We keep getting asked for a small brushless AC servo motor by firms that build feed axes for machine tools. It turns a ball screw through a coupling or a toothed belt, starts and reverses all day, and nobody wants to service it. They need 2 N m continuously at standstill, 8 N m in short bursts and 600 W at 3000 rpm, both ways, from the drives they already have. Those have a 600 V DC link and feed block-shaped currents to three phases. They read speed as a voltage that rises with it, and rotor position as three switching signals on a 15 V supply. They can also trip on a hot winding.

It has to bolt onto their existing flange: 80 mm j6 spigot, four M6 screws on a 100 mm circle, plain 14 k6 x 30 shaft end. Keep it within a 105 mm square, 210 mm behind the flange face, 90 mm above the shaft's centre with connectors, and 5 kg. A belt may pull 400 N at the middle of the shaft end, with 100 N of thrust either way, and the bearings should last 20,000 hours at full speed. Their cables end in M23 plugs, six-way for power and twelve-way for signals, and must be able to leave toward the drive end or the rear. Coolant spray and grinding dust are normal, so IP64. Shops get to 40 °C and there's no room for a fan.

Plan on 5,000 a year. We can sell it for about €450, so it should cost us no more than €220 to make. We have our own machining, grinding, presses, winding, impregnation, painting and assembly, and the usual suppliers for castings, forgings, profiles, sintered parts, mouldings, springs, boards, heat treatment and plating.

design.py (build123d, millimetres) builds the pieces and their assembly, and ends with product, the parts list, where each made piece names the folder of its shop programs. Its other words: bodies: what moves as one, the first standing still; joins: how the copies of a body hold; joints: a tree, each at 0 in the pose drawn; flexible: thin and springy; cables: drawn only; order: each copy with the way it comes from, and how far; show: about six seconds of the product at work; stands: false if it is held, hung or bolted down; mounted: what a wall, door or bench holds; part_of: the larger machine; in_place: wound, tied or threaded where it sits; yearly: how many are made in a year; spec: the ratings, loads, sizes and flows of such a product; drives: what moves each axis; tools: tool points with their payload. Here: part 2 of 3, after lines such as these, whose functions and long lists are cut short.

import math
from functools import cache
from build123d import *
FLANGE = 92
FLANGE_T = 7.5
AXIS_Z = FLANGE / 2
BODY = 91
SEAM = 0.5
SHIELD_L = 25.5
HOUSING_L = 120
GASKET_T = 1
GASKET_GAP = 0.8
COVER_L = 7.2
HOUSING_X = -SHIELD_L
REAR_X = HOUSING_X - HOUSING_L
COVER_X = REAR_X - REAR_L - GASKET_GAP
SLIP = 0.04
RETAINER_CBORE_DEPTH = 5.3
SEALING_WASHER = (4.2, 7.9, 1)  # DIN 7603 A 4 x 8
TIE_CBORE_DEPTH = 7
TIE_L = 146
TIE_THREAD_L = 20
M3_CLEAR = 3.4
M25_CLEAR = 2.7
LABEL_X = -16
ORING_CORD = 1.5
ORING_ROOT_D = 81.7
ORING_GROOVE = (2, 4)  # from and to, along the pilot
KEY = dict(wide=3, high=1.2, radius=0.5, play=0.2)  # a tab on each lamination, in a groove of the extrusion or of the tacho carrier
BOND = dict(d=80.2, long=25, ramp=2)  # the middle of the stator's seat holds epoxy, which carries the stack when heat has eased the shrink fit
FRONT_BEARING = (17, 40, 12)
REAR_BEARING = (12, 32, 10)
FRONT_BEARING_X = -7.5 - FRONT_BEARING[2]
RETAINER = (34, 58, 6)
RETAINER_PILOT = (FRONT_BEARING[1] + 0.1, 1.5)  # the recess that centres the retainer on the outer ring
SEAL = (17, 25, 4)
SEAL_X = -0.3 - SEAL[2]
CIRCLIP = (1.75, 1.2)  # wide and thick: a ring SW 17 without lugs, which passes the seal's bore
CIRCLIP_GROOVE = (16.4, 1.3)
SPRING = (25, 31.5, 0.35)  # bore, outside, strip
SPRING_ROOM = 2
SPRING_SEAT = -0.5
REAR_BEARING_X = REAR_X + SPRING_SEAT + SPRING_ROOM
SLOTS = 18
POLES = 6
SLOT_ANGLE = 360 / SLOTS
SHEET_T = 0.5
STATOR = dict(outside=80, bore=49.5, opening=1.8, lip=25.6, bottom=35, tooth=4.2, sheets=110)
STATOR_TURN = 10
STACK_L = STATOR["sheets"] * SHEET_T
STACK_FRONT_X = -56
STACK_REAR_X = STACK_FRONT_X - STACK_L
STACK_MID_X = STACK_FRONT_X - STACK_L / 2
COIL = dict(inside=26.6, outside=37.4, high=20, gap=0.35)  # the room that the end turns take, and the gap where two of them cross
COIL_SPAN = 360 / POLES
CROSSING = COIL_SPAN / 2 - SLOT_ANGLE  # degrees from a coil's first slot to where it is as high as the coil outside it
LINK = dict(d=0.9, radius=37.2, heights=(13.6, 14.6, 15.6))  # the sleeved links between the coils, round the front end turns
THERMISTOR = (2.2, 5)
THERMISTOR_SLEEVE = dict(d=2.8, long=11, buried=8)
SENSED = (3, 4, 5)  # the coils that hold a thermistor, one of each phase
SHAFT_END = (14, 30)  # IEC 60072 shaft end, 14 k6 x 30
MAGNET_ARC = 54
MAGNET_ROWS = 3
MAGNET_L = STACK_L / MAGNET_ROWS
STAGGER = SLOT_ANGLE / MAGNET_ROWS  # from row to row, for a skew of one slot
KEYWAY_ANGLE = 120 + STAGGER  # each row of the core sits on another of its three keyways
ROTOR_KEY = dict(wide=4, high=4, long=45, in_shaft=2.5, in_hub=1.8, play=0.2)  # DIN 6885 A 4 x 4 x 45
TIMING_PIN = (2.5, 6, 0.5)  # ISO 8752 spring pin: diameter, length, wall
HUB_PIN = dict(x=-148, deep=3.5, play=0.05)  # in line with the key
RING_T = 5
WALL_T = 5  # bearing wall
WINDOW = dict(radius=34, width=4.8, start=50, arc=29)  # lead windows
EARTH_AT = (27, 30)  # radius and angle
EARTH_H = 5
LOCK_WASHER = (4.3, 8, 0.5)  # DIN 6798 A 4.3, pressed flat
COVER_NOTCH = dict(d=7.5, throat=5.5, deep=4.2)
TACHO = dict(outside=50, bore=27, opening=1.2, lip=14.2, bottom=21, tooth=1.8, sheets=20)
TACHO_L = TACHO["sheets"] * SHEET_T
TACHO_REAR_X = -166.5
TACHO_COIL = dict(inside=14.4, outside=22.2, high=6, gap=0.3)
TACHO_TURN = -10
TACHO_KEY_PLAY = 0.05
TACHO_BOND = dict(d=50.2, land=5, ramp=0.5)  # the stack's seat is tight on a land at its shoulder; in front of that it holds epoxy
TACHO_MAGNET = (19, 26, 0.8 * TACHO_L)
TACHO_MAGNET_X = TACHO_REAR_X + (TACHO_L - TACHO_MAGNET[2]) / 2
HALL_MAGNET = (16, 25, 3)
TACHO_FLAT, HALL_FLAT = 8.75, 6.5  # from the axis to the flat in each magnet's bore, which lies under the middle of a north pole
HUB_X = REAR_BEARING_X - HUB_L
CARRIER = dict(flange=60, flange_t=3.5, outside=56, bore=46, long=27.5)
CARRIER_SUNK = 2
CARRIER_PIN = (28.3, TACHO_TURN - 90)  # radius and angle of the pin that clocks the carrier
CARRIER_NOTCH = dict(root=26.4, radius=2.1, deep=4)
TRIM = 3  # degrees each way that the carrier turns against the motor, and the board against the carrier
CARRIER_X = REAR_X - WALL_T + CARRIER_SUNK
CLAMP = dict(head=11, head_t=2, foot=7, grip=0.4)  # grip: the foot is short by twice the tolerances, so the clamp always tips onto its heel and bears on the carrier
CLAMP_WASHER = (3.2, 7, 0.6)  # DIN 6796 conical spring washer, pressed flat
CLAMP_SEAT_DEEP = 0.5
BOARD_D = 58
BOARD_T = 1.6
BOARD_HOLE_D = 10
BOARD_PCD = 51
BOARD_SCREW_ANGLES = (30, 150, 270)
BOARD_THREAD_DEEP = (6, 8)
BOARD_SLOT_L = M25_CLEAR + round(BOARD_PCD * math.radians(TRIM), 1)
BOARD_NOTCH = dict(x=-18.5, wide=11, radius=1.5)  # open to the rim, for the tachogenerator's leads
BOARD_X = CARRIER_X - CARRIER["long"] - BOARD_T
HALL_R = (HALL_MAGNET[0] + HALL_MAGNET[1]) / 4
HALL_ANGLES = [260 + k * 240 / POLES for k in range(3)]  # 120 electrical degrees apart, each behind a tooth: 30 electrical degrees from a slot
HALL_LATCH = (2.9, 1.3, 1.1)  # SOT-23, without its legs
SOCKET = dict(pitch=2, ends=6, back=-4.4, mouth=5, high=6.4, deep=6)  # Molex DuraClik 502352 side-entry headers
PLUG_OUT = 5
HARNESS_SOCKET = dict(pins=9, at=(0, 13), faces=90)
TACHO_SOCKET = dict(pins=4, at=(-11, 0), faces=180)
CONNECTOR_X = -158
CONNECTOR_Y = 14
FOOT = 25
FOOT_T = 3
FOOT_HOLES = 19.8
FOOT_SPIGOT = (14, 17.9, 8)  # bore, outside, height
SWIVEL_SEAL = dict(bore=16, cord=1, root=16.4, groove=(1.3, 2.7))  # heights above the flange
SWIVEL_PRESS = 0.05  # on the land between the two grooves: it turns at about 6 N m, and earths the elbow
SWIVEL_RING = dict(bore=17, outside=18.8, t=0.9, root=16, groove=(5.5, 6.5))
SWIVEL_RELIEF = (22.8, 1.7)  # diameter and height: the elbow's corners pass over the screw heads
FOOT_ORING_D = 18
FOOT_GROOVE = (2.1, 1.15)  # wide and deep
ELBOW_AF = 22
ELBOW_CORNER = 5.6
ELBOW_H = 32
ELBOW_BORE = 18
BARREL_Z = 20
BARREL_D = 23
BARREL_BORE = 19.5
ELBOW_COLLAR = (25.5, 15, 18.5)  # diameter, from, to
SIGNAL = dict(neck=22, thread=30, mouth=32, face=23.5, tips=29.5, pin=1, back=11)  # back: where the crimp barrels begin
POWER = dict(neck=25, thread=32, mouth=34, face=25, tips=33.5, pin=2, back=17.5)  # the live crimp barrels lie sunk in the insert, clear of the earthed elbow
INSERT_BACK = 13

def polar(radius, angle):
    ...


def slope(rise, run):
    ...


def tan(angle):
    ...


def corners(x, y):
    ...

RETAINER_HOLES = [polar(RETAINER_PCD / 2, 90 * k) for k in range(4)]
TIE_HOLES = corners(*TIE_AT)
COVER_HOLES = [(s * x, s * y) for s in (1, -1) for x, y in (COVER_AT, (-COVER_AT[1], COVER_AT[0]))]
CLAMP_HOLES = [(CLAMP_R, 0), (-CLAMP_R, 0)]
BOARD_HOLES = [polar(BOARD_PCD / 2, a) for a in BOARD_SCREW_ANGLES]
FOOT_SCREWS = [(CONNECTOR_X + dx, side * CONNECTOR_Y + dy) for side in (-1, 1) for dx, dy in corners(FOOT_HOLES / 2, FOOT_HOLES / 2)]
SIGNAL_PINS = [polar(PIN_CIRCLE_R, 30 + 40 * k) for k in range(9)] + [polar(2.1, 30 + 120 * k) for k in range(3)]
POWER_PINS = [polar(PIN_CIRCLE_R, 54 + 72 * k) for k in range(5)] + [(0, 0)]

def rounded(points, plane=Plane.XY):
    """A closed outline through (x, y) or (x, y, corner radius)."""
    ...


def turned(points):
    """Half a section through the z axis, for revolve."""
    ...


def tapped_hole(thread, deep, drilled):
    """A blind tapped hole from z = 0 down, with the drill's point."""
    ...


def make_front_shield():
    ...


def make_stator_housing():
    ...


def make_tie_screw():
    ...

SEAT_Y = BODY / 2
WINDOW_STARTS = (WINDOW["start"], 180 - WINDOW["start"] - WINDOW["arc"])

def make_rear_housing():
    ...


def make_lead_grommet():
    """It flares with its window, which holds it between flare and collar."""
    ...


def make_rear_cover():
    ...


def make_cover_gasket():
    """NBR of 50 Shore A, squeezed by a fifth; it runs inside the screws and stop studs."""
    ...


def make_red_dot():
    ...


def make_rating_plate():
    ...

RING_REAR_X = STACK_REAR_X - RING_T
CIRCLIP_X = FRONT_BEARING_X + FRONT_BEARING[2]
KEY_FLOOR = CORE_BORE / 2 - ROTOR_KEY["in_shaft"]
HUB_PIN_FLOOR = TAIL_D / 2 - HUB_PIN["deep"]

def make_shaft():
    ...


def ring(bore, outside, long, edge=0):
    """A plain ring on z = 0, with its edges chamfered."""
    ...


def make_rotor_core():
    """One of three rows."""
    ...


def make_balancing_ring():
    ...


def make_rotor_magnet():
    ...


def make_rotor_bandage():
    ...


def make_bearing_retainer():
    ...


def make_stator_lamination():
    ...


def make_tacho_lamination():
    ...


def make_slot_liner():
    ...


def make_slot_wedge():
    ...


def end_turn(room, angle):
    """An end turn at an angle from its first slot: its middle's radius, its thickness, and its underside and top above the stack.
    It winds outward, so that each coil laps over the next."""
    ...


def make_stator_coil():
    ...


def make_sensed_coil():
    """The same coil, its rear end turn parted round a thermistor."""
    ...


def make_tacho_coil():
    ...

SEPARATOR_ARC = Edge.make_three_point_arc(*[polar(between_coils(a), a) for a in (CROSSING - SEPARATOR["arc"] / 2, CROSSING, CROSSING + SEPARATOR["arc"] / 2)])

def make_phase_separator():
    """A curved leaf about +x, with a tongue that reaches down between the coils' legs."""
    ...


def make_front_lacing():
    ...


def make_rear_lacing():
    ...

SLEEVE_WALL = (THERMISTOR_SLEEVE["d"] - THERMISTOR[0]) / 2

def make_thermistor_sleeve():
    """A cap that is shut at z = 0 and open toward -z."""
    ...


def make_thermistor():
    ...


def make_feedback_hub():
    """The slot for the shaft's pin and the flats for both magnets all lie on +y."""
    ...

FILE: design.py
def ring_magnet(size, flat):
    bore, outside, long = size
    with BuildPart() as magnet:
        Cylinder(outside / 2, long, align=(Align.CENTER, Align.CENTER, Align.MIN))
        with BuildSketch():
            Circle(bore / 2)
            split(bisect_by=Plane.XZ.offset(-flat))
        extrude(amount=long, mode=Mode.SUBTRACT)
        chamfer(magnet.faces().filter_by(Plane.XY).edges(), 0.2)
    return magnet.part


def make_tacho_magnet():
    return ring_magnet(TACHO_MAGNET, TACHO_FLAT)


def make_hall_magnet():
    return ring_magnet(HALL_MAGNET, HALL_FLAT)


TACHO_SHOULDER = TACHO_REAR_X - CARRIER_X
CARRIER_OUTSIDE = [((CARRIER["flange"] - SLIP) / 2 - 0.4, 0), ((CARRIER["flange"] - SLIP) / 2, -0.4), ((CARRIER["flange"] - SLIP) / 2, -CARRIER["flange_t"]),
                   (CARRIER["outside"] / 2, -CARRIER["flange_t"]), (CARRIER["outside"] / 2, 0.3 - CARRIER["long"]), (CARRIER["outside"] / 2 - 0.3, -CARRIER["long"])]
CARRIER_LAND = TACHO_SHOULDER + TACHO_BOND["land"]
CARRIER_BORE = [(TACHO_BOND["d"] / 2 + 0.4, 0), (TACHO_BOND["d"] / 2, -1), (TACHO_BOND["d"] / 2, CARRIER_LAND + TACHO_BOND["ramp"]), (TACHO["outside"] / 2, CARRIER_LAND),
                (TACHO["outside"] / 2, TACHO_SHOULDER), (CARRIER["bore"] / 2, TACHO_SHOULDER), (CARRIER["bore"] / 2, -CARRIER["long"])]


CARRIER_KEYWAY = (KEY["wide"] + 2 * TACHO_KEY_PLAY, TACHO["outside"] / 2 + KEY["high"] + 0.2)  # wide, and from the axis to its floor
CARRIER_HOLES = [polar(BOARD_PCD / 2, a - TACHO_TURN) for a in BOARD_SCREW_ANGLES]
CARRIER_NOTCH_W = TIMING_PIN[0] + round(2 * CARRIER_PIN[0] * math.radians(TRIM), 1)


def make_tacho_carrier():
    """The keyway on +x clocks the stack to the board's screws; the notch on -y takes the housing's pin."""
    with BuildPart() as carrier:
        revolve(turned(CARRIER_OUTSIDE + CARRIER_BORE[::-1]), Axis.Z)
        Box(CARRIER_KEYWAY[1], CARRIER_KEYWAY[0], CARRIER["long"], align=(Align.MIN, Align.CENTER, Align.MAX), mode=Mode.SUBTRACT)
        with BuildSketch():
            with Locations((0, -CARRIER_NOTCH["root"])):
                RectangleRounded(CARRIER_NOTCH_W, 10, CARRIER_NOTCH["radius"], align=(Align.CENTER, Align.MAX))
        extrude(amount=-CARRIER_NOTCH["deep"], mode=Mode.SUBTRACT)
        with Locations([Location((x, y, -CARRIER["long"]), (180, 0, 0)) for x, y in CARRIER_HOLES]):
            add(tapped_hole(2.5, *BOARD_THREAD_DEEP), mode=Mode.SUBTRACT)
    return carrier.part


CLAMP_FOOT_H = CARRIER["flange_t"] - CARRIER_SUNK + CLAMP_SEAT_DEEP - CLAMP["grip"]
CLAMP_X = CARRIER_X - CARRIER["flange_t"] + CLAMP_FOOT_H
CLAMP_OUTLINE = [(CLAMP["foot"] / 2 - 0.2, 0), (CLAMP["foot"] / 2, -0.2), (CLAMP["foot"] / 2, -CLAMP_FOOT_H), (CLAMP["head"] / 2 - 0.2, -CLAMP_FOOT_H),
                 (CLAMP["head"] / 2, -CLAMP_FOOT_H - 0.2), (CLAMP["head"] / 2, -CLAMP_FOOT_H - CLAMP["head_t"])]


def make_synchro_clamp():
    with BuildPart() as clamp:
        revolve(turned([(M3_CLEAR / 2, 0)] + CLAMP_OUTLINE + [(M3_CLEAR / 2, CLAMP_OUTLINE[-1][1])]), Axis.Z)
    return clamp.part


def make_hall_board():
    with BuildPart() as board:
        with BuildSketch():
            Circle(BOARD_D / 2)
            Circle(BOARD_HOLE_D / 2, mode=Mode.SUBTRACT)
            with PolarLocations(BOARD_PCD / 2, len(BOARD_SCREW_ANGLES), BOARD_SCREW_ANGLES[0]):
                SlotOverall(BOARD_SLOT_L, M25_CLEAR, rotation=90, mode=Mode.SUBTRACT)
            with Locations((BOARD_NOTCH["x"], 0)):
                RectangleRounded(BOARD_D / 2, BOARD_NOTCH["wide"], BOARD_NOTCH["radius"], align=(Align.MAX, Align.CENTER), mode=Mode.SUBTRACT)
        extrude(amount=BOARD_T)
    return board.part


def make_hall_latch():
    """It stands on z = 0, on three legs."""
    upward = (Align.CENTER, Align.CENTER, Align.MIN)
    with BuildPart() as latch:
        Box(*HALL_LATCH, align=upward)
        with Locations((-0.95, -0.9), (0.95, -0.9), (0, 0.9)):
            Box(0.4, 0.6, 0.2, align=upward)
    return latch.part


def board_socket(pins):
    """A side-entry header under the board, its mouth toward +x, with a window for the plug's latch."""
    mouth, high, deep = SOCKET["mouth"], SOCKET["high"], SOCKET["deep"]
    wide, from_mouth = (pins - 1) * SOCKET["pitch"] + SOCKET["ends"], (Align.MAX, Align.CENTER, Align.CENTER)
    with BuildPart() as socket:
        with Locations((mouth, 0, -high / 2)):
            Box(mouth - SOCKET["back"], wide, high, align=from_mouth)
            Box(deep, wide - 2.4, high - 1.6, align=from_mouth, mode=Mode.SUBTRACT)
        with Locations((mouth - 1.5, 0, 0.4 - high)):
            Box(2, 3.2, 0.8, align=from_mouth, mode=Mode.SUBTRACT)
    return socket.part


def board_plug(pins):
    mouth, high, deep = SOCKET["mouth"], SOCKET["high"], SOCKET["deep"]
    wide = (pins - 1) * SOCKET["pitch"] + SOCKET["ends"] - 2.4
    with BuildPart() as plug:
        with Locations((mouth - deep / 2, 0, -high / 2)):
            Box(deep, wide, high - 1.6)
        with Locations((mouth + PLUG_OUT / 2, 0, -high / 2)):
            Box(PLUG_OUT, wide + 1, high - 0.8)
        with BuildSketch(Plane.XZ):
            Polygon((mouth - 1.55, 0.8 - high), (mouth - 3.4, 0.8 - high), (mouth - 1.55, 0.4 - high), align=None)
        extrude(amount=1.5, both=True)
    return plug.part


def make_harness_socket():
    return board_socket(HARNESS_SOCKET["pins"])


def make_harness_plug():
    return board_plug(HARNESS_SOCKET["pins"])


def make_tacho_socket():
    return board_socket(TACHO_SOCKET["pins"])


def make_tacho_plug():
    return board_plug(TACHO_SOCKET["pins"])


# ---- Connectors
def barrel_plane(x):
    return Plane.YZ.offset(x).shift_origin((x, 0, BARREL_Z))


def along_barrel(points):
    """Half a section through the barrel's axis, from (radius, distance from the elbow's middle)."""
    return rounded([(x, BARREL_Z + radius) for radius, x in points], Plane.XZ)


BARREL_AXIS = Axis((0, 0, BARREL_Z), (1, 0, 0))


def make_connector_foot():
    bore, outside, high = FOOT_SPIGOT
    with BuildPart() as foot:
        with BuildSketch():
            RectangleRounded(FOOT, FOOT, 2.5)
        extrude(amount=FOOT_T)
        fillet(foot.faces().sort_by(Axis.Z)[-1].edges(), 0.4)
        # Spigot: O-ring groove, tight land, snap ring groove
        r, land = outside / 2, (ELBOW_BORE + SWIVEL_PRESS) / 2
        seal_r, (seal_from, seal_to) = SWIVEL_SEAL["root"] / 2, SWIVEL_SEAL["groove"]
        ring_r, (ring_from, ring_to) = SWIVEL_RING["root"] / 2, SWIVEL_RING["groove"]
        spigot = [(0, 0), (r, 0), (r, seal_from), (seal_r, seal_from), (seal_r, seal_to), (land, seal_to), (land, ring_from - 0.3), (r, ring_from),
                  (ring_r, ring_from), (ring_r, ring_to), (r, ring_to), (r, high - 0.4), (r - 0.4, high), (0, high)]
        revolve(turned([(radius, FOOT_T + z) for radius, z in spigot]), Axis.Z)
        Hole(bore / 2, FOOT_T + high)
        add(ring(FOOT_ORING_D, FOOT_ORING_D + 2 * FOOT_GROOVE[0], FOOT_GROOVE[1]), mode=Mode.SUBTRACT)
        with Locations(corners(FOOT_HOLES / 2, FOOT_HOLES / 2)):
            Hole(M25_CLEAR / 2, FOOT_T)
    return foot.part


def make_swivel_ring():
    """A split ring, bevelled on top, which the elbow presses into its groove on the way down."""
    bore, r, t = SWIVEL_RING["bore"] / 2, SWIVEL_RING["outside"] / 2, SWIVEL_RING["t"]
    with BuildPart() as snap:
        revolve(turned([(bore, 0), (r, 0), (r, t - 0.6), (r - 0.4, t), (bore, t)]), Axis.Z, 335)
    return snap.part


def elbow(kind):
    collar_d, collar_from, collar_to = ELBOW_COLLAR
    neck = ELBOW_AF / 2 - 0.2
    with BuildPart() as part:
        with BuildSketch(Plane.XY.offset(FOOT_T)) as octagon:
            Rectangle(ELBOW_AF, ELBOW_AF)
            chamfer(octagon.vertices(), ELBOW_CORNER)
        extrude(amount=ELBOW_H - FOOT_T)
        chamfer(part.faces().sort_by(Axis.Z)[-1].edges(), 0.4)
        revolve(along_barrel([(0, 0), (neck, 0), (neck, collar_from - 1.5), (collar_d / 2 - 0.5, collar_from), (collar_d / 2, collar_from + 0.5), (collar_d / 2, collar_to - 0.4),
                              (collar_d / 2 - 0.4, collar_to), (BARREL_D / 2 - 0.3, collar_to), (BARREL_D / 2 - 0.3, kind["neck"]), (0, kind["neck"])]), BARREL_AXIS)
        # Relief under the corners, lead-in and snap ring groove
        groove_from, groove_to = SWIVEL_RING["groove"]
        with Locations((0, 0, FOOT_T)):
            add(ring(SWIVEL_RELIEF[0], 2 * ELBOW_AF, SWIVEL_RELIEF[1]), mode=Mode.SUBTRACT)
            Cone(ELBOW_BORE / 2 + 0.5, ELBOW_BORE / 2, 1, align=(Align.CENTER, Align.CENTER, Align.MIN), mode=Mode.SUBTRACT)
        with Locations((0, 0, FOOT_T + (groove_from + groove_to) / 2)):
            Cylinder(SWIVEL_RING["outside"] / 2, groove_to - groove_from, mode=Mode.SUBTRACT)
        # Way for the leads
        Cylinder(ELBOW_BORE / 2, ELBOW_H - 2, align=(Align.CENTER, Align.CENTER, Align.MIN), mode=Mode.SUBTRACT)
        revolve(along_barrel([(0, 0), (ELBOW_BORE / 2 - 0.5, 0), (ELBOW_BORE / 2 - 0.5, INSERT_BACK), (BARREL_BORE / 2, INSERT_BACK), (BARREL_BORE / 2, collar_from + 1),
                              (BARREL_BORE / 2 + 0.7, collar_from + 1), (BARREL_BORE / 2 + 0.7, kind["neck"]), (0, kind["neck"])]), BARREL_AXIS, mode=Mode.SUBTRACT)
    return part.part


def barrel(kind):
    """M23 x 1 thread, for the coupling nut of the machine's cable."""
    r, bore, back = BARREL_D / 2, BARREL_BORE / 2, ELBOW_COLLAR[1] + 1
    with BuildPart() as part:
        revolve(along_barrel([(bore, back), (bore + 0.7, back), (bore + 0.7, kind["neck"]), (r - 0.3, kind["neck"]), (r, kind["neck"] + 0.3), (r, kind["thread"] - 0.5), (r - 0.6, kind["thread"]),
                              (r - 0.6, kind["mouth"] - 0.3), (r - 0.9, kind["mouth"]), (bore, kind["mouth"])]), BARREL_AXIS)
    return part.part


def insert(kind, pins, shroud):
    with BuildPart() as part:
        with BuildSketch(barrel_plane(INSERT_BACK)):
            Circle(BARREL_BORE / 2)
            with Locations(pins):
                Circle(kind["pin"] / 2 + 0.4, mode=Mode.SUBTRACT)
        extrude(amount=kind["face"] - INSERT_BACK)
        if shroud:
            with BuildSketch(barrel_plane(kind["face"])):
                Circle(BARREL_BORE / 2)
                Circle(BARREL_BORE / 2 - 0.8, mode=Mode.SUBTRACT)
            extrude(amount=kind["mouth"] - 0.5 - kind["face"])
        with BuildSketch(barrel_plane(kind["face"])):
            with Locations((0, BARREL_BORE / 2 - 0.9)):
                Rectangle(1.6, 1.6)  # polarising key
        extrude(amount=kind["tips"] - kind["face"])
    return part.part


def contact_pin(kind):
    """Crimp contact along z, from the back of its crimp barrel."""
    r, face, tip = kind["pin"] / 2, kind["face"] - kind["back"], kind["tips"] - kind["back"]
    with BuildPart() as pin:
        revolve(turned([(0, 0), (r + 0.4, 0), (r + 0.4, face - 0.5), (r, face - 0.5), (r, tip, 0.9 * r), (0, tip)]), Axis.Z)
    return pin.part


def make_signal_elbow():
    return elbow(SIGNAL)


def make_power_elbow():
    return elbow(POWER)


def make_signal_barrel():
    return barrel(SIGNAL)


def make_power_barrel():
    return barrel(POWER)


def make_signal_insert():
    return insert(SIGNAL, SIGNAL_PINS, shroud=False)


def make_power_insert():
    return insert(POWER, POWER_PINS, shroud=True)


def make_signal_pin():
    return contact_pin(SIGNAL)


def make_power_pin():
    return contact_pin(POWER)


# ---- Standard parts
def cap_screw(d, length):
    """ISO 4762."""
    head, key = {3: (5.5, 2.5), 4: (7, 3)}[d]
    with BuildPart() as screw:
        revolve(turned([(0, d), (head / 2 - 0.1 * d, d), (head / 2, 0.9 * d), (head / 2, 0), (d / 2, 0), (d / 2, 0.12 * d - length), (0.38 * d, -length), (0, -length)]), Axis.Z)
        with BuildSketch(Plane.XY.offset(d)):
            RegularPolygon(key / 2, 6, major_radius=False)
        extrude(amount=-0.55 * d, mode=Mode.SUBTRACT)
    return screw.part


def pan_screw(d, length):
    """ISO 7045."""
    high = {2.5: 2.1, 4: 3.1}[d]
    with BuildPart() as screw:
        revolve(turned([(0, high), (d, high, 0.55 * high), (d, 0), (d / 2, 0), (d / 2, 0.12 * d - length), (0.38 * d, -length), (0, -length)]), Axis.Z)
        with BuildSketch(Plane.XY.offset(high)):
            Rectangle(d, 0.22 * d)
            Rectangle(0.22 * d, d)
        extrude(amount=-0.6 * high, mode=Mode.SUBTRACT)
    return screw.part


def button_screw(length):
    """ISO 7380, M2.5."""
    with BuildPart() as screw:
        revolve(turned([(0, 1.4), (2.35, 1.4, 1.2), (2.35, 0), (1.25, 0), (1.25, 0.3 - length), (0.95, -length), (0, -length)]), Axis.Z)
        with BuildSketch(Plane.XY.offset(1.4)):
            RegularPolygon(0.75, 6, major_radius=False)
        extrude(amount=-1, mode=Mode.SUBTRACT)
    return screw.part


def bearing_ring(size, inner):
    bore, outside, wide = size
    parting, ball = bore + 0.32 * (outside - bore), 0.28 * (outside - bore)
    with BuildPart() as part:
        add(ring(bore, parting, wide, 0.3) if inner else ring(parting + 0.1, outside, wide, 0.3))
        with Locations((0, 0, wide / 2)):
            Torus((bore + outside) / 4, ball / 2 + 0.02 * inner, mode=Mode.SUBTRACT if inner else Mode.ADD)
        for z in () if inner else (0, wide - 0.5):
            with Locations((0, 0, z)):
                add(ring(parting, outside - 0.3 * (outside - bore), 0.5), mode=Mode.SUBTRACT)
    return part.part


def o_ring(bore, cord=ORING_CORD):
    with BuildPart() as part:
        Torus((bore + cord) / 2, cord / 2)
    return part.part


def make_seal_case():
    """Steel case of a 17 x 25 x 4 lip seal."""
    r, high = SEAL[1] / 2 - 0.7, SEAL[2]
    with BuildPart() as case:
        revolve(turned([(r - 1.9, high), (r, high, 0.5), (r, 0.5), (r - 0.5, 0.5), (r - 0.5, high - 0.5), (r - 1.9, high - 0.5)]), Axis.Z)
    return case.part


def make_shaft_seal():
    """Its rubber: the outer skin, the flexing web and the lip, which is drawn 0.2 into the shaft."""
    bore, r, high = SEAL[0] / 2, SEAL[1] / 2, SEAL[2]
    with BuildPart() as seal:
        revolve(turned([(r, 0), (r, high - 0.5), (r - 0.7, high - 0.5), (r - 0.7, 0.5), (r - 1.2, 0.5), (r - 1.2, high - 0.5), (r - 2.6, high - 0.5), (r - 2.6, high - 0.2), (bore + 0.2, high - 0.2),
                        (bore + 0.4, 2), (bore - 0.2, 1), (bore + 0.4, 0.3), (bore + 1.2, 0.6), (bore + 1.2, high - 1.2), (r - 1.8, high - 1.2), (r - 1.8, 0)]), Axis.Z)
    return seal.part


def make_circlip():
    r, (wide, thick) = CIRCLIP_GROOVE[0] / 2, CIRCLIP
    with BuildPart() as clip:
        revolve(turned([(r, 0), (r + wide, 0), (r + wide, thick), (r, thick)]), Axis.Z, 345)
    return clip.part


def make_rotor_key():
    with BuildPart() as key_bar:
        with BuildSketch(Plane.ZX):
            SlotOverall(ROTOR_KEY["long"], ROTOR_KEY["wide"])
        extrude(amount=ROTOR_KEY["high"])
        chamfer(key_bar.faces().filter_by(Plane.ZX).edges(), 0.2)
    return key_bar.part


def make_timing_pin():
    d, long, wall = TIMING_PIN
    with BuildPart() as pin:
        revolve(turned([(d / 2 - wall, 0), (d / 2 - 0.2, 0), (d / 2, 0.4), (d / 2, long - 0.4), (d / 2 - 0.2, long), (d / 2 - wall, long)]), Axis.Z, 345)
    return pin.part


def make_wave_spring():
    """Three waves, drawn 0.15 into the bearing and into its seat."""
    bore, outside, strip = SPRING
    swing = (SPRING_ROOM + 0.3 - strip) / 2
    with BuildPart() as spring:
        for third in range(3):
            for angle in range(120 * third, 120 * third + 121, 15):
                with BuildSketch(Plane.XZ.rotated((0, 0, angle))):
                    with Locations(((bore + outside) / 4, SPRING_ROOM / 2 + swing * math.cos(math.radians(3 * angle)))):
                        Rectangle((outside - bore) / 2, strip)
            loft()
    return spring.part


LUG = dict(t=0.8, barrel=3.4, reach=10)


def make_earth_lug():
    """DIN 46234 4-1 ring terminal, its crimp barrel toward +x."""
    with BuildPart() as lug:
        with BuildSketch():
            Circle(4)
            Rectangle(LUG["reach"] - 3, 3, align=(Align.MIN, Align.CENTER))
            Circle(4.3 / 2, mode=Mode.SUBTRACT)
        extrude(amount=LUG["t"])
        with BuildSketch(Plane.YZ.offset(LUG["reach"])):
            with Locations((0, LUG["barrel"] / 2 + 0.1)):
                Circle(LUG["barrel"] / 2)
        extrude(amount=-5)
    return lug.part


def make_earth_washer():
    return ring(*LOCK_WASHER)


def make_hub_washer():
    return ring(*LOCK_WASHER)


def make_clamp_washer():
    return ring(*CLAMP_WASHER)


def make_sealing_washer():
    return ring(*SEALING_WASHER)


# ---- Places
COILS = SLOTS // 2
TOP_Z = AXIS_Z + SEAT_Y
LUG_TURN = 108
LUG_X = REAR_X + EARTH_H + LOCK_WASHER[2]
PLAIN = [k for k in range(COILS) if k not in SENSED]
TILE_ANGLES = [(row, k * 360 / POLES + (360 / POLES - MAGNET_ARC) / 2 + (row - 1) * STAGGER) for row in range(MAGNET_ROWS) for k in range(POLES)]
SHIELD_DRAFT = slope((FLANGE - BODY) / 2, SHIELD_L - SEAM - FLANGE_T)


def at(x, turn=0, y=0, up=0):
    """A place along the shaft, for a piece whose z points to the drive end."""
    return Location(Plane((x, y, AXIS_Z + up), x_dir=(0, 1, 0), z_dir=(1, 0, 0))) * Rot(0, 0, turn)


def from_behind(x, y=0, up=0):
    return at(x, 0, y, up) * Rot(180, 0, 0)


def coil_turn(k):
    return STATOR_TURN + 2 * SLOT_ANGLE * k


def on_stack(place, front):
    """A place on the front or the rear face of the stack, its z away from the stack."""
    return at(STACK_FRONT_X) * place if front else at(STACK_REAR_X) * place * Rot(180, 0, 0)


def separator_place(k):
    centre = SEPARATOR_ARC.arc_center
    middle = SEPARATOR_ARC @ 0.5 - centre
    return Rot(0, 0, coil_turn(k)) * Location(centre, (0, 0, slope(middle.Y, middle.X)))


def thermistor_place(k, lift=0):
    """The floor of the pocket in a coil's rear end turn."""
    return Location(coil_top(k, COIL_SPAN / 2) + Vector(THERMISTOR_SLEEVE["buried"] - lift, 0, 0), (0, 90, 0))


def on_top(side):
    return Pos(CONNECTOR_X, side * CONNECTOR_Y, TOP_Z)


def on_board(socket):
    return at(BOARD_X, socket["faces"], *socket["at"])


def point(x, y, up):
    return Vector(x, y, AXIS_Z + up)


def around(x, radius, angle):
    return point(x, *polar(radius, angle))


def pin_back(side, pin):
    kind = POWER if side > 0 else SIGNAL
    return point(CONNECTOR_X + kind["back"], side * CONNECTOR_Y + pin[0], SEAT_Y + BARREL_Z + pin[1])


def coil_top(k, angle):
    """A point on the crest of a stator coil's rear end turn."""
    radius, _, _, high = end_turn(COIL, angle)
    return around(STACK_REAR_X - high, radius, coil_turn(k) + angle)


def tacho_top(k, angle, front=False):
    radius, _, _, high = end_turn(TACHO_COIL, angle)
    return around(TACHO_REAR_X + TACHO_L + high if front else TACHO_REAR_X - high, radius, TACHO_TURN + 2 * SLOT_ANGLE * k + angle)


def with_x(p, x):
    return Vector(x, p.Y, p.Z)


# ---- Wiring
def lead(d, colour, points):
    """A wire of straight runs, joined by bends of a little over three diameters."""
    ways = [(b - a).normalized() for a, b in zip(points, points[1:])]
    through = [(points[0], ways[0])]
    for corner, before, after in zip(points[1:], ways, ways[1:]):
        back = 3.2 * d * tan(before.get_angle(after) / 2)
        through += [(corner - before * back, before), (corner + after * back, after)]
    through.append((points[-1], ways[-1]))
    return {"d": d, "finish": colour + " plastic", "through": [["frame", [round(v, 3) for v in p], [round(v, 4) for v in way]] for p, way in through]}


def up_the_elbow(side, pin, level, dx, dy):
    """From the feedback room through a lead hole to the back of a pin."""
    end = pin_back(side, pin)
    return [Vector(CONNECTOR_X + dx, side * CONNECTOR_Y + dy, level), with_x(end, CONNECTOR_X + dx), end]


def power_leads():
    leads = []
    for k, (colour, along, lift, window, pin, riser) in enumerate((("black", 34, 5, 65, 0, (-3.7, 1.3)), ("brown", 22, 7, 72, 1, (-4, -2)), ("grey", 24, 6, 79, 2, (-1.5, -4.5)))):
        start = coil_top(k, along)
        gate = around(start.X - lift, WINDOW["radius"], window)
        leads.append(lead(2.2, colour, [start, gate, with_x(gate, REAR_X - WALL_T), *up_the_elbow(1, POWER_PINS[pin], gate.Z, *riser)]))
    start = around(LUG_X + LUG["barrel"] / 2 + 0.1, *EARTH_AT) + Vector(0, *polar(LUG["reach"], LUG_TURN))
    bend = start + Vector(0, *polar(5.7, LUG_TURN))
    return leads + [lead(1.6, "green", [start, bend, with_x(bend, REAR_X - WALL_T - 0.5), *up_the_elbow(1, POWER_PINS[5], bend.Z, 0, 4)])]


def stator_links():
    """Three coils in series make a phase, and the last three meet in the star point. The links lie round the front end turns, under the lacing."""
    def on_coil(k, along, x):
        radius, thick = end_turn(COIL, along)[:2]
        return around(x, radius + thick / 2, coil_turn(k) + along)

    leads = []
    for first, second, along, level in [(k, k + 3, 40, k % 3) for k in range(6)] + [(6, 7, 53, 0), (7, 8, 53, 0)]:
        x, start, end = STACK_FRONT_X + LINK["heights"][level], coil_turn(first) + 55, coil_turn(second) + along
        run = [around(x, LINK["radius"], angle) for angle in range(round(start) + 5, round(end) - 7, 10)]
        leads.append(lead(LINK["d"], "yellow", [on_coil(first, 55, x), *run, on_coil(second, along, x)]))
    return leads


def tacho_links():
    """The same for the tachogenerator, which is fed at its fourth coil."""
    leads, fed, d = [], 3, 0.3
    for first, second, along, level in [(k, k + 3, 6, k % 3) for k in range(6)] + [(6, 7, 53, 0), (7, 8, 56, 0)]:
        start, end = tacho_top(fed + first, 56, True), tacho_top(fed + second, along, True)
        x = TACHO_REAR_X + TACHO_L + TACHO_COIL["high"] + 0.25 + 1.35 * d * level
        middle = tacho_top(fed + (first + second) / 2 + along / (4 * SLOT_ANGLE), 56 / 2)
        leads.append(lead(d, "yellow", [start, with_x(start, x), with_x(middle, x), with_x(end, x), end]))
    return leads


def plug_wire(socket, k):
    """Where wire k leaves a plug."""
    return (on_board(socket) * Pos(SOCKET["mouth"] + PLUG_OUT, ((socket["pins"] - 1) / 2 - k) * SOCKET["pitch"], -SOCKET["high"] / 2)).position


def signal_leads():
    leads = []
    harness = sorted(SIGNAL_PINS[:5] + SIGNAL_PINS[8:])
    for k, (pin, colour) in enumerate(zip(harness, ("brown", "black", "pink", "grey", "white", "green", "yellow", "blue", "red"))):
        start, level = plug_wire(HARNESS_SOCKET, k), AXIS_Z + 32.5 + 0.25 * pin[1]
        leads.append(lead(0.8, colour, [start, Vector(start.X, start.Y, level), *up_the_elbow(-1, pin, level, -0.8 * pin[1], 0.8 * pin[0])]))
    return leads


def thermistor_leads():
    """The three beads in series, between two signal pins."""
    def leg(k, side):
        return thermistor_place(k, SLEEVE_WALL + THERMISTOR[1]).position + Vector(0, *polar(0.5 * side, coil_turn(k) + COIL_SPAN / 2 + 90))

    near, far = REAR_X + 8.5, REAR_X + 7
    leads = [lead(0.8, "blue", [leg(a, 1), with_x(leg(a, 1), near), with_x(leg(b, -1), near), leg(b, -1)]) for a, b in zip(SENSED, SENSED[1:])]
    for start, x, past, pin, window in ((leg(SENSED[0], -1), near, (), SIGNAL_PINS[5], 121), (leg(SENSED[-1], 1), far, (210, 180, 150, 132), SIGNAL_PINS[6], 114)):
        gate = around(x, WINDOW["radius"], window)
        way = [start, with_x(start, x), *[around(x, WINDOW["radius"] + 3, angle) for angle in past], gate, with_x(gate, REAR_X - WALL_T + 1)]
        leads.append(lead(0.8, "blue", way + up_the_elbow(-1, pin, gate.Z, -0.8 * pin[1], 0.8 * pin[0])))
    return leads


def tacho_leads():
    """The tachogenerator's three phases and its star point lie in the board's notch."""
    leads = []
    for wire, (k, along, colour) in enumerate(((5, 30, "grey"), (4, 30, "pink"), (3, 30, "brown"), (2, 56, "black"))):
        start, end = tacho_top(k, along), plug_wire(TACHO_SOCKET, wire)
        gate = Vector(BOARD_X + BOARD_T + 1.3, BOARD_NOTCH["x"] - 2, end.Z)
        over_crest = [with_x(start, gate.X + 0.8)] if along > COIL_SPAN / 2 else []
        leads.append(lead(0.6, colour, [start, *over_crest, gate, end - Vector(0, 4, 0), end]))
    return leads

if __name__ == "__main__":
    stator_lamination, tacho_lamination, stator_coil, tacho_coil = make_stator_lamination(), make_tacho_lamination(), make_stator_coil(), make_tacho_coil()
    liner, wedge, magnet, balancing_ring, clamp = make_slot_liner(), make_slot_wedge(), make_rotor_magnet(), make_balancing_ring(), make_synchro_clamp()
    foot, signal_pin, power_pin = make_connector_foot(), make_signal_pin(), make_power_pin()
    housing_o_ring, foot_o_ring = o_ring(ORING_ROOT_D - 0.2), o_ring(FOOT_ORING_D + 0.5)
    tie_screw, retainer_screw, cover_screw, clamp_screw = make_tie_screw(), cap_screw(4, 20), cap_screw(3, 10), cap_screw(3, 10)
    sensed_coil, separator, front_lacing, rear_lacing = make_sensed_coil(), make_phase_separator(), make_front_lacing(), make_rear_lacing()
    thermistor, thermistor_sleeve, rotor_core, timing_pin = make_thermistor(), make_thermistor_sleeve(), make_rotor_core(), make_timing_pin()
    clamp_washer, swivel_ring, swivel_o_ring = make_clamp_washer(), make_swivel_ring(), o_ring(SWIVEL_SEAL["bore"], SWIVEL_SEAL["cord"])
    board_screw, foot_screw, grommet, sealing_washer = pan_screw(2.5, 6), button_screw(8), make_lead_grommet(), make_sealing_washer()
    hall_latch = make_hall_latch()
    assembly = Compound(children=[
        at(HOUSING_X) * make_stator_housing(),  # Stator housing-1
        at(0) * make_front_shield(),  # Front shield-1
        at(REAR_X) * make_rear_housing(),  # Rear housing-1
        *[at(REAR_X, start) * grommet for start in WINDOW_STARTS],  # Lead grommet
        at(COVER_X) * make_rear_cover(),  # Rear cover-1
        at(COVER_X - (GASKET_T - GASKET_GAP) / 2) * make_cover_gasket(),  # Cover gasket-1
        *[at(x) * housing_o_ring for x in (HOUSING_X - sum(ORING_GROOVE) / 2, REAR_X + sum(ORING_GROOVE) / 2)],  # Housing O-ring
        *[at(-TIE_CBORE_DEPTH, 0, *p) * tie_screw for p in TIE_HOLES],  # Tie screw
        *[from_behind(COVER_X - COVER_L + COVER_NOTCH["deep"], *p) * cover_screw for p in COVER_HOLES],  # Cover screw
        Location((LABEL_X, 0, AXIS_Z + FLANGE / 2 + (LABEL_X + FLANGE_T) * tan(SHIELD_DRAFT)), (0, -SHIELD_DRAFT, 0)) * make_red_dot(),  # Red dot-1
        Location((HOUSING_X - HOUSING_L / 2, BODY / 2, AXIS_Z), (-90, 0, 0)) * make_rating_plate(),  # Rating plate-1
        *[at(STACK_REAR_X + k * SHEET_T, STATOR_TURN) * stator_lamination for k in range(STATOR["sheets"])],  # Stator lamination
        *[at(STACK_MID_X, STATOR_TURN + k * SLOT_ANGLE) * liner for k in range(SLOTS)],  # Slot liner
        *[at(STACK_MID_X, STATOR_TURN + k * SLOT_ANGLE) * wedge for k in range(SLOTS)],  # Slot wedge
        *[at(STACK_MID_X, coil_turn(k)) * stator_coil for k in PLAIN],  # Stator coil
        *[at(STACK_MID_X, coil_turn(k)) * sensed_coil for k in SENSED],  # Sensed coil
        *[on_stack(separator_place(k), front) * separator for front in (True, False) for k in range(COILS)],  # Phase separator
        *[on_stack(Rot(0, 0, coil_turn(k) + CROSSING), True) * front_lacing for k in range(COILS)],  # Front lacing
        *[on_stack(Rot(0, 0, coil_turn(k) + CROSSING), False) * rear_lacing for k in range(COILS)],  # Rear lacing
        *[thermistor_place(k) * thermistor_sleeve for k in SENSED],  # Thermistor sleeve
        *[thermistor_place(k, SLEEVE_WALL) * thermistor for k in SENSED],  # Thermistor
        at(0) * make_shaft(),  # Shaft-1
        at(STACK_MID_X, 0, 0, KEY_FLOOR) * make_rotor_key(),  # Rotor key-1
        Pos(HUB_PIN["x"], 0, AXIS_Z + HUB_PIN_FLOOR) * timing_pin,  # Timing pin-1
        at(REAR_X - TIMING_PIN[1], 0, *polar(*CARRIER_PIN)) * timing_pin,  # Timing pin-2
        *[at(STACK_REAR_X + row * MAGNET_L, (row - 1) * KEYWAY_ANGLE) * rotor_core for row in range(MAGNET_ROWS)],  # Rotor core
        *[at(x) * balancing_ring for x in (STACK_FRONT_X, RING_REAR_X)],  # Balancing ring
        *[at(STACK_REAR_X + row * MAGNET_L, angle) * magnet for row, angle in TILE_ANGLES],  # Rotor magnet
        at(STACK_REAR_X - RING_T / 2) * make_rotor_bandage(),  # Rotor bandage-1
        at(FRONT_BEARING_X) * bearing_ring(FRONT_BEARING, inner=True),  # Front bearing inner ring-1
        at(FRONT_BEARING_X) * bearing_ring(FRONT_BEARING, inner=False),  # Front bearing outer ring-1
        at(REAR_BEARING_X) * bearing_ring(REAR_BEARING, inner=True),  # Rear bearing inner ring-1
        at(REAR_BEARING_X) * bearing_ring(REAR_BEARING, inner=False),  # Rear bearing outer ring-1
        at(CIRCLIP_X) * make_circlip(),  # Circlip-1
        at(REAR_X + SPRING_SEAT) * make_wave_spring(),  # Wave spring-1
        at(FRONT_BEARING_X + RETAINER_PILOT[1] - RETAINER[2]) * make_bearing_retainer(),  # Bearing retainer-1
        *[at(-RETAINER_CBORE_DEPTH, 0, *p) * sealing_washer for p in RETAINER_HOLES],  # Sealing washer
        *[at(SEALING_WASHER[2] - RETAINER_CBORE_DEPTH, 0, *p) * retainer_screw for p in RETAINER_HOLES],  # Retainer screw
        at(SEAL_X) * make_shaft_seal(),  # Shaft seal-1
        at(SEAL_X) * make_seal_case(),  # Seal case-1
        at(REAR_X + EARTH_H, 0, *polar(*EARTH_AT)) * make_earth_washer(),  # Earth washer-1
        at(LUG_X, LUG_TURN, *polar(*EARTH_AT)) * make_earth_lug(),  # Earth lug-1
        at(LUG_X + LUG["t"], 0, *polar(*EARTH_AT)) * pan_screw(4, 8),  # Earth screw-1
        at(HUB_X) * make_feedback_hub(),  # Feedback hub-1
        at(TACHO_MAGNET_X) * make_tacho_magnet(),  # Tacho magnet-1
        at(HUB_X) * make_hall_magnet(),  # Hall magnet-1
        from_behind(HUB_X) * make_hub_washer(),  # Hub washer-1
        from_behind(HUB_X - LOCK_WASHER[2]) * cap_screw(4, 16),  # Hub screw-1
        at(CARRIER_X, TACHO_TURN) * make_tacho_carrier(),  # Tacho carrier-1
        *[at(TACHO_REAR_X + k * SHEET_T, TACHO_TURN) * tacho_lamination for k in range(TACHO["sheets"])],  # Tacho lamination
        *[at(TACHO_REAR_X + TACHO_L / 2, TACHO_TURN + 2 * k * SLOT_ANGLE) * tacho_coil for k in range(COILS)],  # Tacho coil
        *[at(CLAMP_X, 0, *p) * clamp for p in CLAMP_HOLES],  # Synchro clamp
        *[from_behind(CLAMP_X - CLAMP_FOOT_H - CLAMP["head_t"], *p) * clamp_washer for p in CLAMP_HOLES],  # Clamp washer
        *[from_behind(CLAMP_X - CLAMP_FOOT_H - CLAMP["head_t"] - CLAMP_WASHER[2], *p) * clamp_screw for p in CLAMP_HOLES],  # Clamp screw
        at(BOARD_X) * make_hall_board(),  # Hall board-1
        *[at(BOARD_X + BOARD_T, angle + 90, *polar(HALL_R, angle)) * hall_latch for angle in HALL_ANGLES],  # Hall latch
        *[from_behind(BOARD_X, *p) * board_screw for p in BOARD_HOLES],  # Board screw
        on_board(HARNESS_SOCKET) * make_harness_socket(),  # Harness socket-1
        on_board(HARNESS_SOCKET) * make_harness_plug(),  # Harness plug-1
        on_board(TACHO_SOCKET) * make_tacho_socket(),  # Tacho socket-1
        on_board(TACHO_SOCKET) * make_tacho_plug(),  # Tacho plug-1
        *[on_top(side) * foot for side in (-1, 1)],  # Connector foot
        *[on_top(side) * Pos(0, 0, FOOT_GROOVE[1] / 2) * foot_o_ring for side in (-1, 1)],  # Foot O-ring
        *[Pos(x, y, TOP_Z + FOOT_T) * foot_screw for x, y in FOOT_SCREWS],  # Foot screw
        *[on_top(side) * Pos(0, 0, FOOT_T + sum(SWIVEL_SEAL["groove"]) / 2) * swivel_o_ring for side in (-1, 1)],  # Swivel O-ring
        *[on_top(side) * Pos(0, 0, FOOT_T + SWIVEL_RING["groove"][0]) * swivel_ring for side in (-1, 1)],  # Swivel ring
        on_top(-1) * make_signal_elbow(),  # Signal elbow-1
        on_top(-1) * make_signal_barrel(),  # Signal barrel-1
        on_top(-1) * make_signal_insert(),  # Signal insert-1
        *[Location(pin_back(-1, p), (0, 90, 0)) * signal_pin for p in SIGNAL_PINS],  # Signal pin
        on_top(1) * make_power_elbow(),  # Power elbow-1
        on_top(1) * make_power_barrel(),  # Power barrel-1
        on_top(1) * make_power_insert(),  # Power insert-1
        *[Location(pin_back(1, p), (0, 90, 0)) * power_pin for p in POWER_PINS],  # Power pin
    ])


def copies(name, count):
    return [f"{name}-{k + 1}" for k in range(count)]


def put(names, way, travel):
    return {"put": [names] if isinstance(names, str) else names, "from": way, "travel": travel}


def stacked(sheets):
    return [{"put": sheets[:1]}] + [put(sheet, FRONT, 2) for sheet in sheets[1:]]


def wound_in(coils):
    """One phase at a time."""
    return [{"put": coils[phase::3], "in_place": "wound"} for phase in range(3)]


FRONT, BACK, ABOVE = [1, 0, 0], [-1, 0, 0], [0, 0, 1]
GREY = "#686b74 paint"
STATOR_SHEETS, TACHO_SHEETS = copies("Stator lamination", STATOR["sheets"]), copies("Tacho lamination", TACHO["sheets"])
LINERS, WEDGES, MAGNETS = copies("Slot liner", SLOTS), copies("Slot wedge", SLOTS), copies("Rotor magnet", POLES * MAGNET_ROWS)
STATOR_COILS = [name for _, name in sorted(zip([*PLAIN, *SENSED], copies("Stator coil", len(PLAIN)) + copies("Sensed coil", len(SENSED))))]
TACHO_COILS, CORES = copies("Tacho coil", COILS), copies("Rotor core", MAGNET_ROWS)
SEPARATORS, LACINGS = copies("Phase separator", 2 * COILS), copies("Front lacing", COILS) + copies("Rear lacing", COILS)
BEADS, SLEEVES = copies("Thermistor", len(SENSED)), copies("Thermistor sleeve", len(SENSED))
SHEET_AT = {sheet: abs((k + 0.5) * SHEET_T - STACK_L / 2) for k, sheet in enumerate(STATOR_SHEETS)}  # from the stack's middle
WIRE = "enamelled copper wire 0.53 mm class H, stator winding of 88 turns"
CORD = "polyester lacing cord 1 x 0.5, class F"
PTC_UNIT = "triple PTC thermistor 155 C, DIN 44082, with reinforced insulation for 4 kV"
SIGNAL_UNIT = "M23 angled signal receptacle, 12 pins, 160 V 7 A"
POWER_UNIT = "M23 angled power receptacle, 5 + PE, 630 V 20 A"
SEAL_UNIT = "radial shaft seal 17 x 25 x 4 FKM"

product = {
    "name": "Brushless AC servo motor 1FT5044, 2 N m, 3000 rpm",
    "yearly": 5000,
    "pieces": {
        "Stator housing": {"folder": "stator_housing", "material": "aluminium 6063-T6", "finish": GREY},
        "Front shield": {"folder": "front_shield", "material": "aluminium A380", "finish": GREY, "inside": "aluminium"},
        "Rear housing": {"folder": "rear_housing", "material": "aluminium A380", "finish": GREY},
        "Rear cover": {"folder": "rear_cover", "material": "aluminium A380", "finish": GREY},
        "Cover gasket": {"folder": "cover_gasket", "material": "rubber NBR", "finish": "#7a5a58 rubber"},
        "Lead grommet": {"folder": "lead_grommet", "material": "silicone", "finish": "#b5503c rubber"},
        "Red dot": {"folder": "red_dot", "material": "PET", "finish": "#f0454c plastic"},
        "Rating plate": {"folder": "rating_plate", "material": "PET", "finish": "#c4c6c8 plastic"},
        # The laminations are fully annealed silicon steel to EN 10106, under an insulating phosphate coat
        "Stator lamination": {"folder": "stator_lamination", "material": "electrical steel M400-50A", "finish": "steel"},
        "Tacho lamination": {"folder": "tacho_lamination", "material": "electrical steel M400-50A", "finish": "steel"},
        "Slot liner": {"folder": "slot_liner", "material": "PET", "finish": "#efe6c8 plastic"},
        "Slot wedge": {"folder": "slot_wedge", "material": "PET", "finish": "#efe6c8 plastic", "flexible": True},
        "Phase separator": {"folder": "phase_separator", "material": "PET", "finish": "#efe6c8 plastic"},
        "Shaft": {"folder": "shaft", "material": "steel C45", "finish": "steel"},
        "Rotor core": {"folder": "rotor_core", "material": "sintered steel", "finish": "steel"},
        "Balancing ring": {"folder": "balancing_ring", "material": "aluminium 6061-T6", "finish": "aluminium"},
        "Bearing retainer": {"folder": "bearing_retainer", "material": "mild steel S235", "finish": "zinc steel"},
        "Feedback hub": {"folder": "feedback_hub", "material": "free-cutting steel 11SMnPb30", "finish": "blackened steel"},
        "Tacho carrier": {"folder": "tacho_carrier", "material": "aluminium 6061-T6", "finish": "aluminium"},
        "Synchro clamp": {"folder": "synchro_clamp", "material": "free-cutting steel 11SMnPb30", "finish": "zinc steel"},
        "Tie screw": {"folder": "tie_screw", "material": "bolt steel 23MnB4", "finish": "blackened steel",
                      "threads": [{"male": True, "d": 4, "pitch": 0.7, "from": [0, 0, -TIE_L], "to": [0, 0, TIE_THREAD_L - TIE_L]}]},
        "Hall board": {"folder": "hall_board", "material": "FR4", "finish": "green plastic"},
        "Stator coil": {"bought": WIRE, "material": "copper", "finish": "copper", "grams": 40},
        "Sensed coil": {"bought": WIRE, "material": "copper", "finish": "copper", "grams": 40},
        "Front lacing": {"bought": CORD, "material": "fabric", "finish": "white fabric", "grams": 0.03},
        "Rear lacing": {"bought": CORD, "material": "fabric", "finish": "white fabric", "grams": 0.03},
        "Tacho coil": {"bought": "enamelled copper wire 0.15 mm, tachogenerator winding of 320 turns", "material": "copper", "finish": "copper", "grams": 3.6},
        "Thermistor": {"bought": PTC_UNIT, "finish": "blue plastic", "grams": 0.06},
        "Thermistor sleeve": {"bought": PTC_UNIT, "material": "PET", "finish": "white plastic", "grams": 0.06},
        "Rotor magnet": {"bought": "Sm2Co17 rotor magnet, 1.1 T, arc tile R23.7 x 4 x 18.2", "finish": "#55565a paint", "grams": 12.5},
        "Rotor bandage": {"bought": "glass fibre tape 0.08 mm in epoxy resin", "finish": "#c9b56a plastic", "grams": 5},
        "Tacho magnet": {"bought": "bonded SmCo ring magnet 26 x 19 x 8, six poles magnetised to the flat in its bore", "finish": "#55565a paint", "grams": 13},
        "Hall magnet": {"bought": "ferrite ring magnet 25 x 16 x 3, six poles on its face magnetised to the flat in its bore", "finish": "#333335 paint", "grams": 4},
        # The bearings are the sealed, greased-for-life kind with C3 clearance, under their plain numbers
        "Front bearing inner ring": {"bought": "BEARING 6203"},
        "Front bearing outer ring": {"bought": "BEARING 6203"},
        "Rear bearing inner ring": {"bought": "BEARING 6201"},
        "Rear bearing outer ring": {"bought": "BEARING 6201"},
        "Circlip": {"bought": "circlip without lugs SW 17 x 1.2", "material": "spring steel", "finish": "blackened steel", "grams": 0.9, "flexible": True},
        "Rotor key": {"bought": "parallel key DIN 6885 A 4 x 4 x 45", "material": "steel C45", "finish": "steel", "grams": 5.5},
        "Timing pin": {"bought": "spring pin ISO 8752 2.5 x 6", "material": "spring steel", "finish": "blackened steel", "grams": 0.15},
        "Wave spring": {"bought": "wave spring washer 31.5 x 25 x 0.35 for a 6201 bearing, free height 3.2, 65 N", "material": "spring steel", "finish": "blackened steel", "grams": 0.8, "flexible": True},
        "Shaft seal": {"bought": SEAL_UNIT, "material": "rubber FKM", "finish": "black rubber", "grams": 1.1},
        "Seal case": {"bought": SEAL_UNIT, "material": "steel DC01", "finish": "steel", "grams": 1.3},
        "Housing O-ring": {"bought": "ORING 81.5x1.5", "material": "rubber FKM"},
        "Foot O-ring": {"bought": "ORING 18.5x1.5", "material": "rubber FKM"},
        "Swivel O-ring": {"bought": "ORING 16x1", "material": "rubber FKM"},
        "Sealing washer": {"bought": "sealing ring DIN 7603 A 4 x 8 x 1, soft aluminium", "material": "aluminium 1050-H14", "finish": "aluminium", "grams": 0.1},
        # Screws without a lock washer go in with thread locker, which no join lists
        "Retainer screw": {"bought": "ISO4762 M4x20", "finish": "brass"},
        "Cover screw": {"bought": "ISO4762 M3x10", "finish": "blackened steel"},
        "Hub screw": {"bought": "ISO4762 M4x16"},
        "Clamp screw": {"bought": "ISO4762 M3x10"},
        "Clamp washer": {"bought": "conical spring washer DIN 6796 3.2 x 7 x 0.6, free height 0.85", "material": "spring steel", "finish": "blackened steel", "grams": 0.15},
        "Board screw": {"bought": "ISO7045 M2.5x6"},
        "Foot screw": {"bought": "ISO7380 M2.5x8", "finish": GREY},
        "Earth screw": {"bought": "ISO7045 M4x8"},
        "Earth washer": {"bought": "serrated lock washer DIN 6798 A 4.3", "material": "spring steel", "finish": "zinc steel", "grams": 0.2},
        "Hub washer": {"bought": "serrated lock washer DIN 6798 A 4.3", "material": "spring steel", "finish": "zinc steel", "grams": 0.2},
        "Earth lug": {"bought": "ring terminal DIN 46234 4-1", "material": "copper", "finish": "tin", "grams": 0.7},
        "Hall latch": {"bought": "bipolar Hall latch SOT-23, 3 to 24 V, 150 C", "finish": "black plastic", "grams": 0.01},
        "Harness socket": {"bought": "Molex DuraClik header 502352-0900, 9 ways, 125 C", "material": "PA6-GF30", "finish": "white plastic", "grams": 1.2},
        "Harness plug": {"bought": "Molex DuraClik ISL latching plug 560123-0900 with crimp contacts, 125 C", "material": "PBT-GF30", "finish": "white plastic", "grams": 1.4},
        "Tacho socket": {"bought": "Molex DuraClik header 502352-0400, 4 ways, 125 C", "material": "PA6-GF30", "finish": "white plastic", "grams": 0.7},
        "Tacho plug": {"bought": "Molex DuraClik ISL latching plug 560123-0400 with crimp contacts, 125 C", "material": "PBT-GF30", "finish": "white plastic", "grams": 0.7},
        "Connector foot": {"bought": "swivel flange 25 x 25, supplied with its M23 angled receptacle", "material": "zinc", "finish": GREY, "grams": 12},
        "Swivel ring": {"bought": "snap ring 18.8 x 17 x 0.9, supplied with the swivel flange", "material": "stainless spring steel 301", "finish": "steel", "grams": 0.3, "flexible": True},
        "Signal elbow": {"bought": SIGNAL_UNIT, "material": "zinc", "finish": GREY, "grams": 41},
        "Signal barrel": {"bought": SIGNAL_UNIT, "material": "brass C360", "finish": "nickel", "grams": 11},
        "Signal insert": {"bought": SIGNAL_UNIT, "material": "PA6-GF30 V0", "finish": "black plastic", "grams": 3.5},
        "Signal pin": {"bought": SIGNAL_UNIT, "material": "brass C360", "finish": "gold", "grams": 0.3},
        "Power elbow": {"bought": POWER_UNIT, "material": "zinc", "finish": GREY, "grams": 42},
        "Power barrel": {"bought": POWER_UNIT, "material": "brass C360", "finish": "nickel", "grams": 12},
        "Power insert": {"bought": POWER_UNIT, "material": "PA6-GF30 V0", "finish": "black plastic", "grams": 4.5},
        "Power pin": {"bought": POWER_UNIT, "material": "brass C360", "finish": "gold", "grams": 0.6},
    },
    "bodies": {
        "frame": ["Stator housing-1"],
        "rotor": ["Shaft-1", "Rotor key-1", "Timing pin-1", *CORES, *copies("Balancing ring", 2), *MAGNETS, "Rotor bandage-1", "Front bearing inner ring-1", "Rear bearing inner ring-1",
                  "Circlip-1", "Feedback hub-1", "Tacho magnet-1", "Hall magnet-1", "Hub washer-1", "Hub screw-1"],
    },
    "joins": [
        *[[a, b, "weld"] for a, b in zip(STATOR_SHEETS, STATOR_SHEETS[1:])],
        *[[sheet, "Stator housing-1", "press"] for sheet, x in SHEET_AT.items() if x > BOND["long"] / 2 + BOND["ramp"]],
        # Its middle is bonded with an epoxy for 180 C, which the hot housing cures: 6300 mm2 at 2 MPa hold 500 N m and 12 kN
        *[[sheet, "Stator housing-1", "glue"] for sheet, x in SHEET_AT.items() if x < BOND["long"] / 2],
        # Impregnating resin bonds liners, wedges, coils, separators and thermistors
        *[[piece, sheet, "glue"] for piece in LINERS for sheet in (STATOR_SHEETS[0], STATOR_SHEETS[-1])],
        *[[wedge, liner, "glue"] for wedge, liner in zip(WEDGES, LINERS)],
        *[[wound, strips[(2 * k + side) % SLOTS], "glue"] for k, wound in enumerate(STATOR_COILS) for side in (0, 3) for strips in (LINERS, WEDGES)],
        *[[piece, STATOR_COILS[(k - side) % COILS], how] for pieces, how in ((SEPARATORS, "glue"), (LACINGS, "tie")) for k, piece in enumerate(pieces) for side in (0, 1)],
        *[[sleeve, STATOR_COILS[k], "glue"] for sleeve, k in zip(SLEEVES, SENSED)],
        *[[a, b, "glue"] for a, b in zip(TACHO_SHEETS, TACHO_SHEETS[1:])],
        # The tachogenerator's stack is pressed into its land and bonded in front of it with the stator's epoxy, cured at 120 C, which holds it when heat has eased the fit
        *[[sheet, "Tacho carrier-1", "press"] for k, sheet in enumerate(TACHO_SHEETS) if k * SHEET_T < TACHO_BOND["land"]],
        *[[sheet, "Tacho carrier-1", "glue"] for k, sheet in enumerate(TACHO_SHEETS) if k * SHEET_T >= TACHO_BOND["land"] + TACHO_BOND["ramp"]],
        *[[wound, sheet, "glue"] for wound in TACHO_COILS for sheet in (TACHO_SHEETS[0], TACHO_SHEETS[-1])],
        *[[piece, "Shaft-1", "press"] for piece in (*CORES, "Timing pin-1", "Balancing ring-1", "Balancing ring-2", "Front bearing inner ring-1", "Rear bearing inner ring-1")],
        *[[tile, CORES[row], "glue"] for tile, (row, _) in zip(MAGNETS, TILE_ANGLES)],
        *[["Rotor bandage-1", piece, "glue"] for piece in copies("Balancing ring", 2)],
        ["Tacho magnet-1", "Feedback hub-1", "glue"],
        ["Hall magnet-1", "Feedback hub-1", "glue"],
        ["Shaft seal-1", "Front shield-1", "press"],
        *[[piece, "Rear housing-1", "press"] for piece in (*copies("Lead grommet", 2), "Timing pin-2")],
        ["Harness socket-1", "Hall board-1", "solder"],
        ["Tacho socket-1", "Hall board-1", "solder"],
        *[[latch, "Hall board-1", "solder"] for latch in copies("Hall latch", len(HALL_ANGLES))],
        ["Harness plug-1", "Harness socket-1", "snap"],
        ["Tacho plug-1", "Tacho socket-1", "snap"],
        # Each elbow is pressed on its flange's land, behind an O-ring and locked by a snap ring; it can be swung outward to face the rear
        ["Signal elbow-1", "Swivel ring-1", "snap"],
        ["Power elbow-1", "Swivel ring-2", "snap"],
        ["Signal elbow-1", "Connector foot-1", "press"],
        ["Power elbow-1", "Connector foot-2", "press"],
        ["Red dot-1", "Front shield-1", "glue"],
        ["Rating plate-1", "Stator housing-1", "glue"],
    ],
    "joints": [{"name": "shaft", "type": "hinge", "on": "frame", "moves": "rotor", "at": [0, 0, AXIS_Z], "axis": FRONT}],
    # The warm motor gives 2 N m at 2.1 A and 8 N m at 8.4 A, and generates 300 V at 3000 rpm.
    "drives": [{"joint": "shaft", "by": ["Stator coil-1", "Rotor magnet-1"], "rated": 2, "peak": 8, "speed": 18000, "brake": False}],
    "tools": [{"on": "Shaft-1", "at": [SHAFT_END[1] / 2, 0, AXIS_Z], "payload_kg": 40}],
    # Supplies, both from the external drive, which also holds the fuses, the current limit, the emergency stop and the thermistor trip:
    #   600 V DC link, switched in blocks, 2.1 A (8.4 A peak): power pins U, V, W (20 A) > three 0.75 mm2 leads > nine coils in star.
    #     The leads are double insulated, FEP in a glass and silicone sleeve, 2.2 across; they have a window, a grommet and an elbow of their own.
    #     The middle pin is earth > green lead > lug on the rear housing. Two pins stay free for the optional brake.
    #   15 V, 52 mA at most: two signal pins > harness plug > Hall board.
    # Signals: three Hall outputs > harness plug > three signal pins. Tachogenerator phases (11 V at 1000 rpm) and star point > tacho plug > board >
    #   harness plug > four signal pins. Three thermistors in series > two blue PTFE leads for 1000 V > two signal pins. One signal pin is free.
    # The leads are cut 35 longer than drawn, which winds up inside their own elbow, and the earth lead is green and yellow
    "cables": power_leads() + stator_links() + signal_leads() + thermistor_leads() + tacho_links() + tacho_leads(),
    "order": [
        {"group": "stator", "steps": [
            *stacked(STATOR_SHEETS),
            put(LINERS, FRONT, 65),
            *wound_in(STATOR_COILS),
            # Each springy wedge is pinched and slid along its slot while the end turns are still loose; these are then parted by their separators, shaped and laced
            {"put": WEDGES, "in_place": "threaded"},
            put(SEPARATORS[:COILS], FRONT, 20),
            put(SEPARATORS[COILS:], BACK, 20),
            *[put([sleeve, bead], BACK, 15) for sleeve, bead in zip(SLEEVES, BEADS)],
            {"put": LACINGS, "in_place": "tied"}]},
        {"put": ["Stator housing-1"]},
        put("@stator", BACK, 115),
        {"group": "shield", "steps": [
            {"put": ["Front shield-1"]},
            put(["Front bearing inner ring-1", "Front bearing outer ring-1"], BACK, 30),
            put("Bearing retainer-1", BACK, 20),
            put(copies("Sealing washer", 4), FRONT, 10),
            put(copies("Retainer screw", 4), FRONT, 30)]},
        {"group": "drive end", "steps": [
            {"put": ["Shaft-1"]},
            put("Balancing ring-1", BACK, 120),
            put("Rotor key-1", ABOVE, 10),
            *[put(core, BACK, 115) for core in CORES[::-1]],
            put("Balancing ring-2", BACK, 60),
            # Each tile is laid straight down into its pocket between ribs and rings
            *[put(tile, [0, *polar(1, angle + MAGNET_ARC / 2)], 10) for tile, (_, angle) in zip(MAGNETS, TILE_ANGLES)],
            {"put": ["Rotor bandage-1"], "in_place": "wound"},
            # A sleeve through the seal's bore presses on the inner ring alone
            put("@shield", FRONT, 65),
            put("Circlip-1", FRONT, 40),
            put(["Rear bearing inner ring-1", "Rear bearing outer ring-1"], BACK, 40),
            put("Timing pin-1", ABOVE, 10),
            put(["Shaft seal-1", "Seal case-1"], FRONT, 40),
            put("Housing O-ring-1", BACK, 145)]},
        put("@drive end", FRONT, 145),
        {"group": "rear end", "steps": [
            {"put": ["Rear housing-1"]},
            put("Timing pin-2", BACK, 40),
            put("Housing O-ring-2", FRONT, 15),
            put(copies("Lead grommet", 2), FRONT, 20),
            put("Earth washer-1", FRONT, 15),
            put("Earth lug-1", FRONT, 15),
            put("Earth screw-1", FRONT, 20),
            put("Wave spring-1", FRONT, 20)]},
        put("@rear end", BACK, 40),
        put(copies("Tie screw", 4), FRONT, 160),
        {"group": "feedback rotor", "steps": [{"put": ["Feedback hub-1"]}, put("Tacho magnet-1", FRONT, 30), put("Hall magnet-1", BACK, 10)]},
        put("@feedback rotor", BACK, 45),
        # The pin times the hub, and holds it while its screw is tightened
        put("Hub washer-1", BACK, 15),
        put("Hub screw-1", BACK, 30),
        {"group": "tacho stator", "steps": [*stacked(TACHO_SHEETS), *wound_in(TACHO_COILS), put("Tacho carrier-1", BACK, 30)]},
        put("@tacho stator", BACK, 40),
        put(copies("Synchro clamp", 2), BACK, 40),
        put(copies("Clamp washer", 2), BACK, 40),
        put(copies("Clamp screw", 2), BACK, 40),
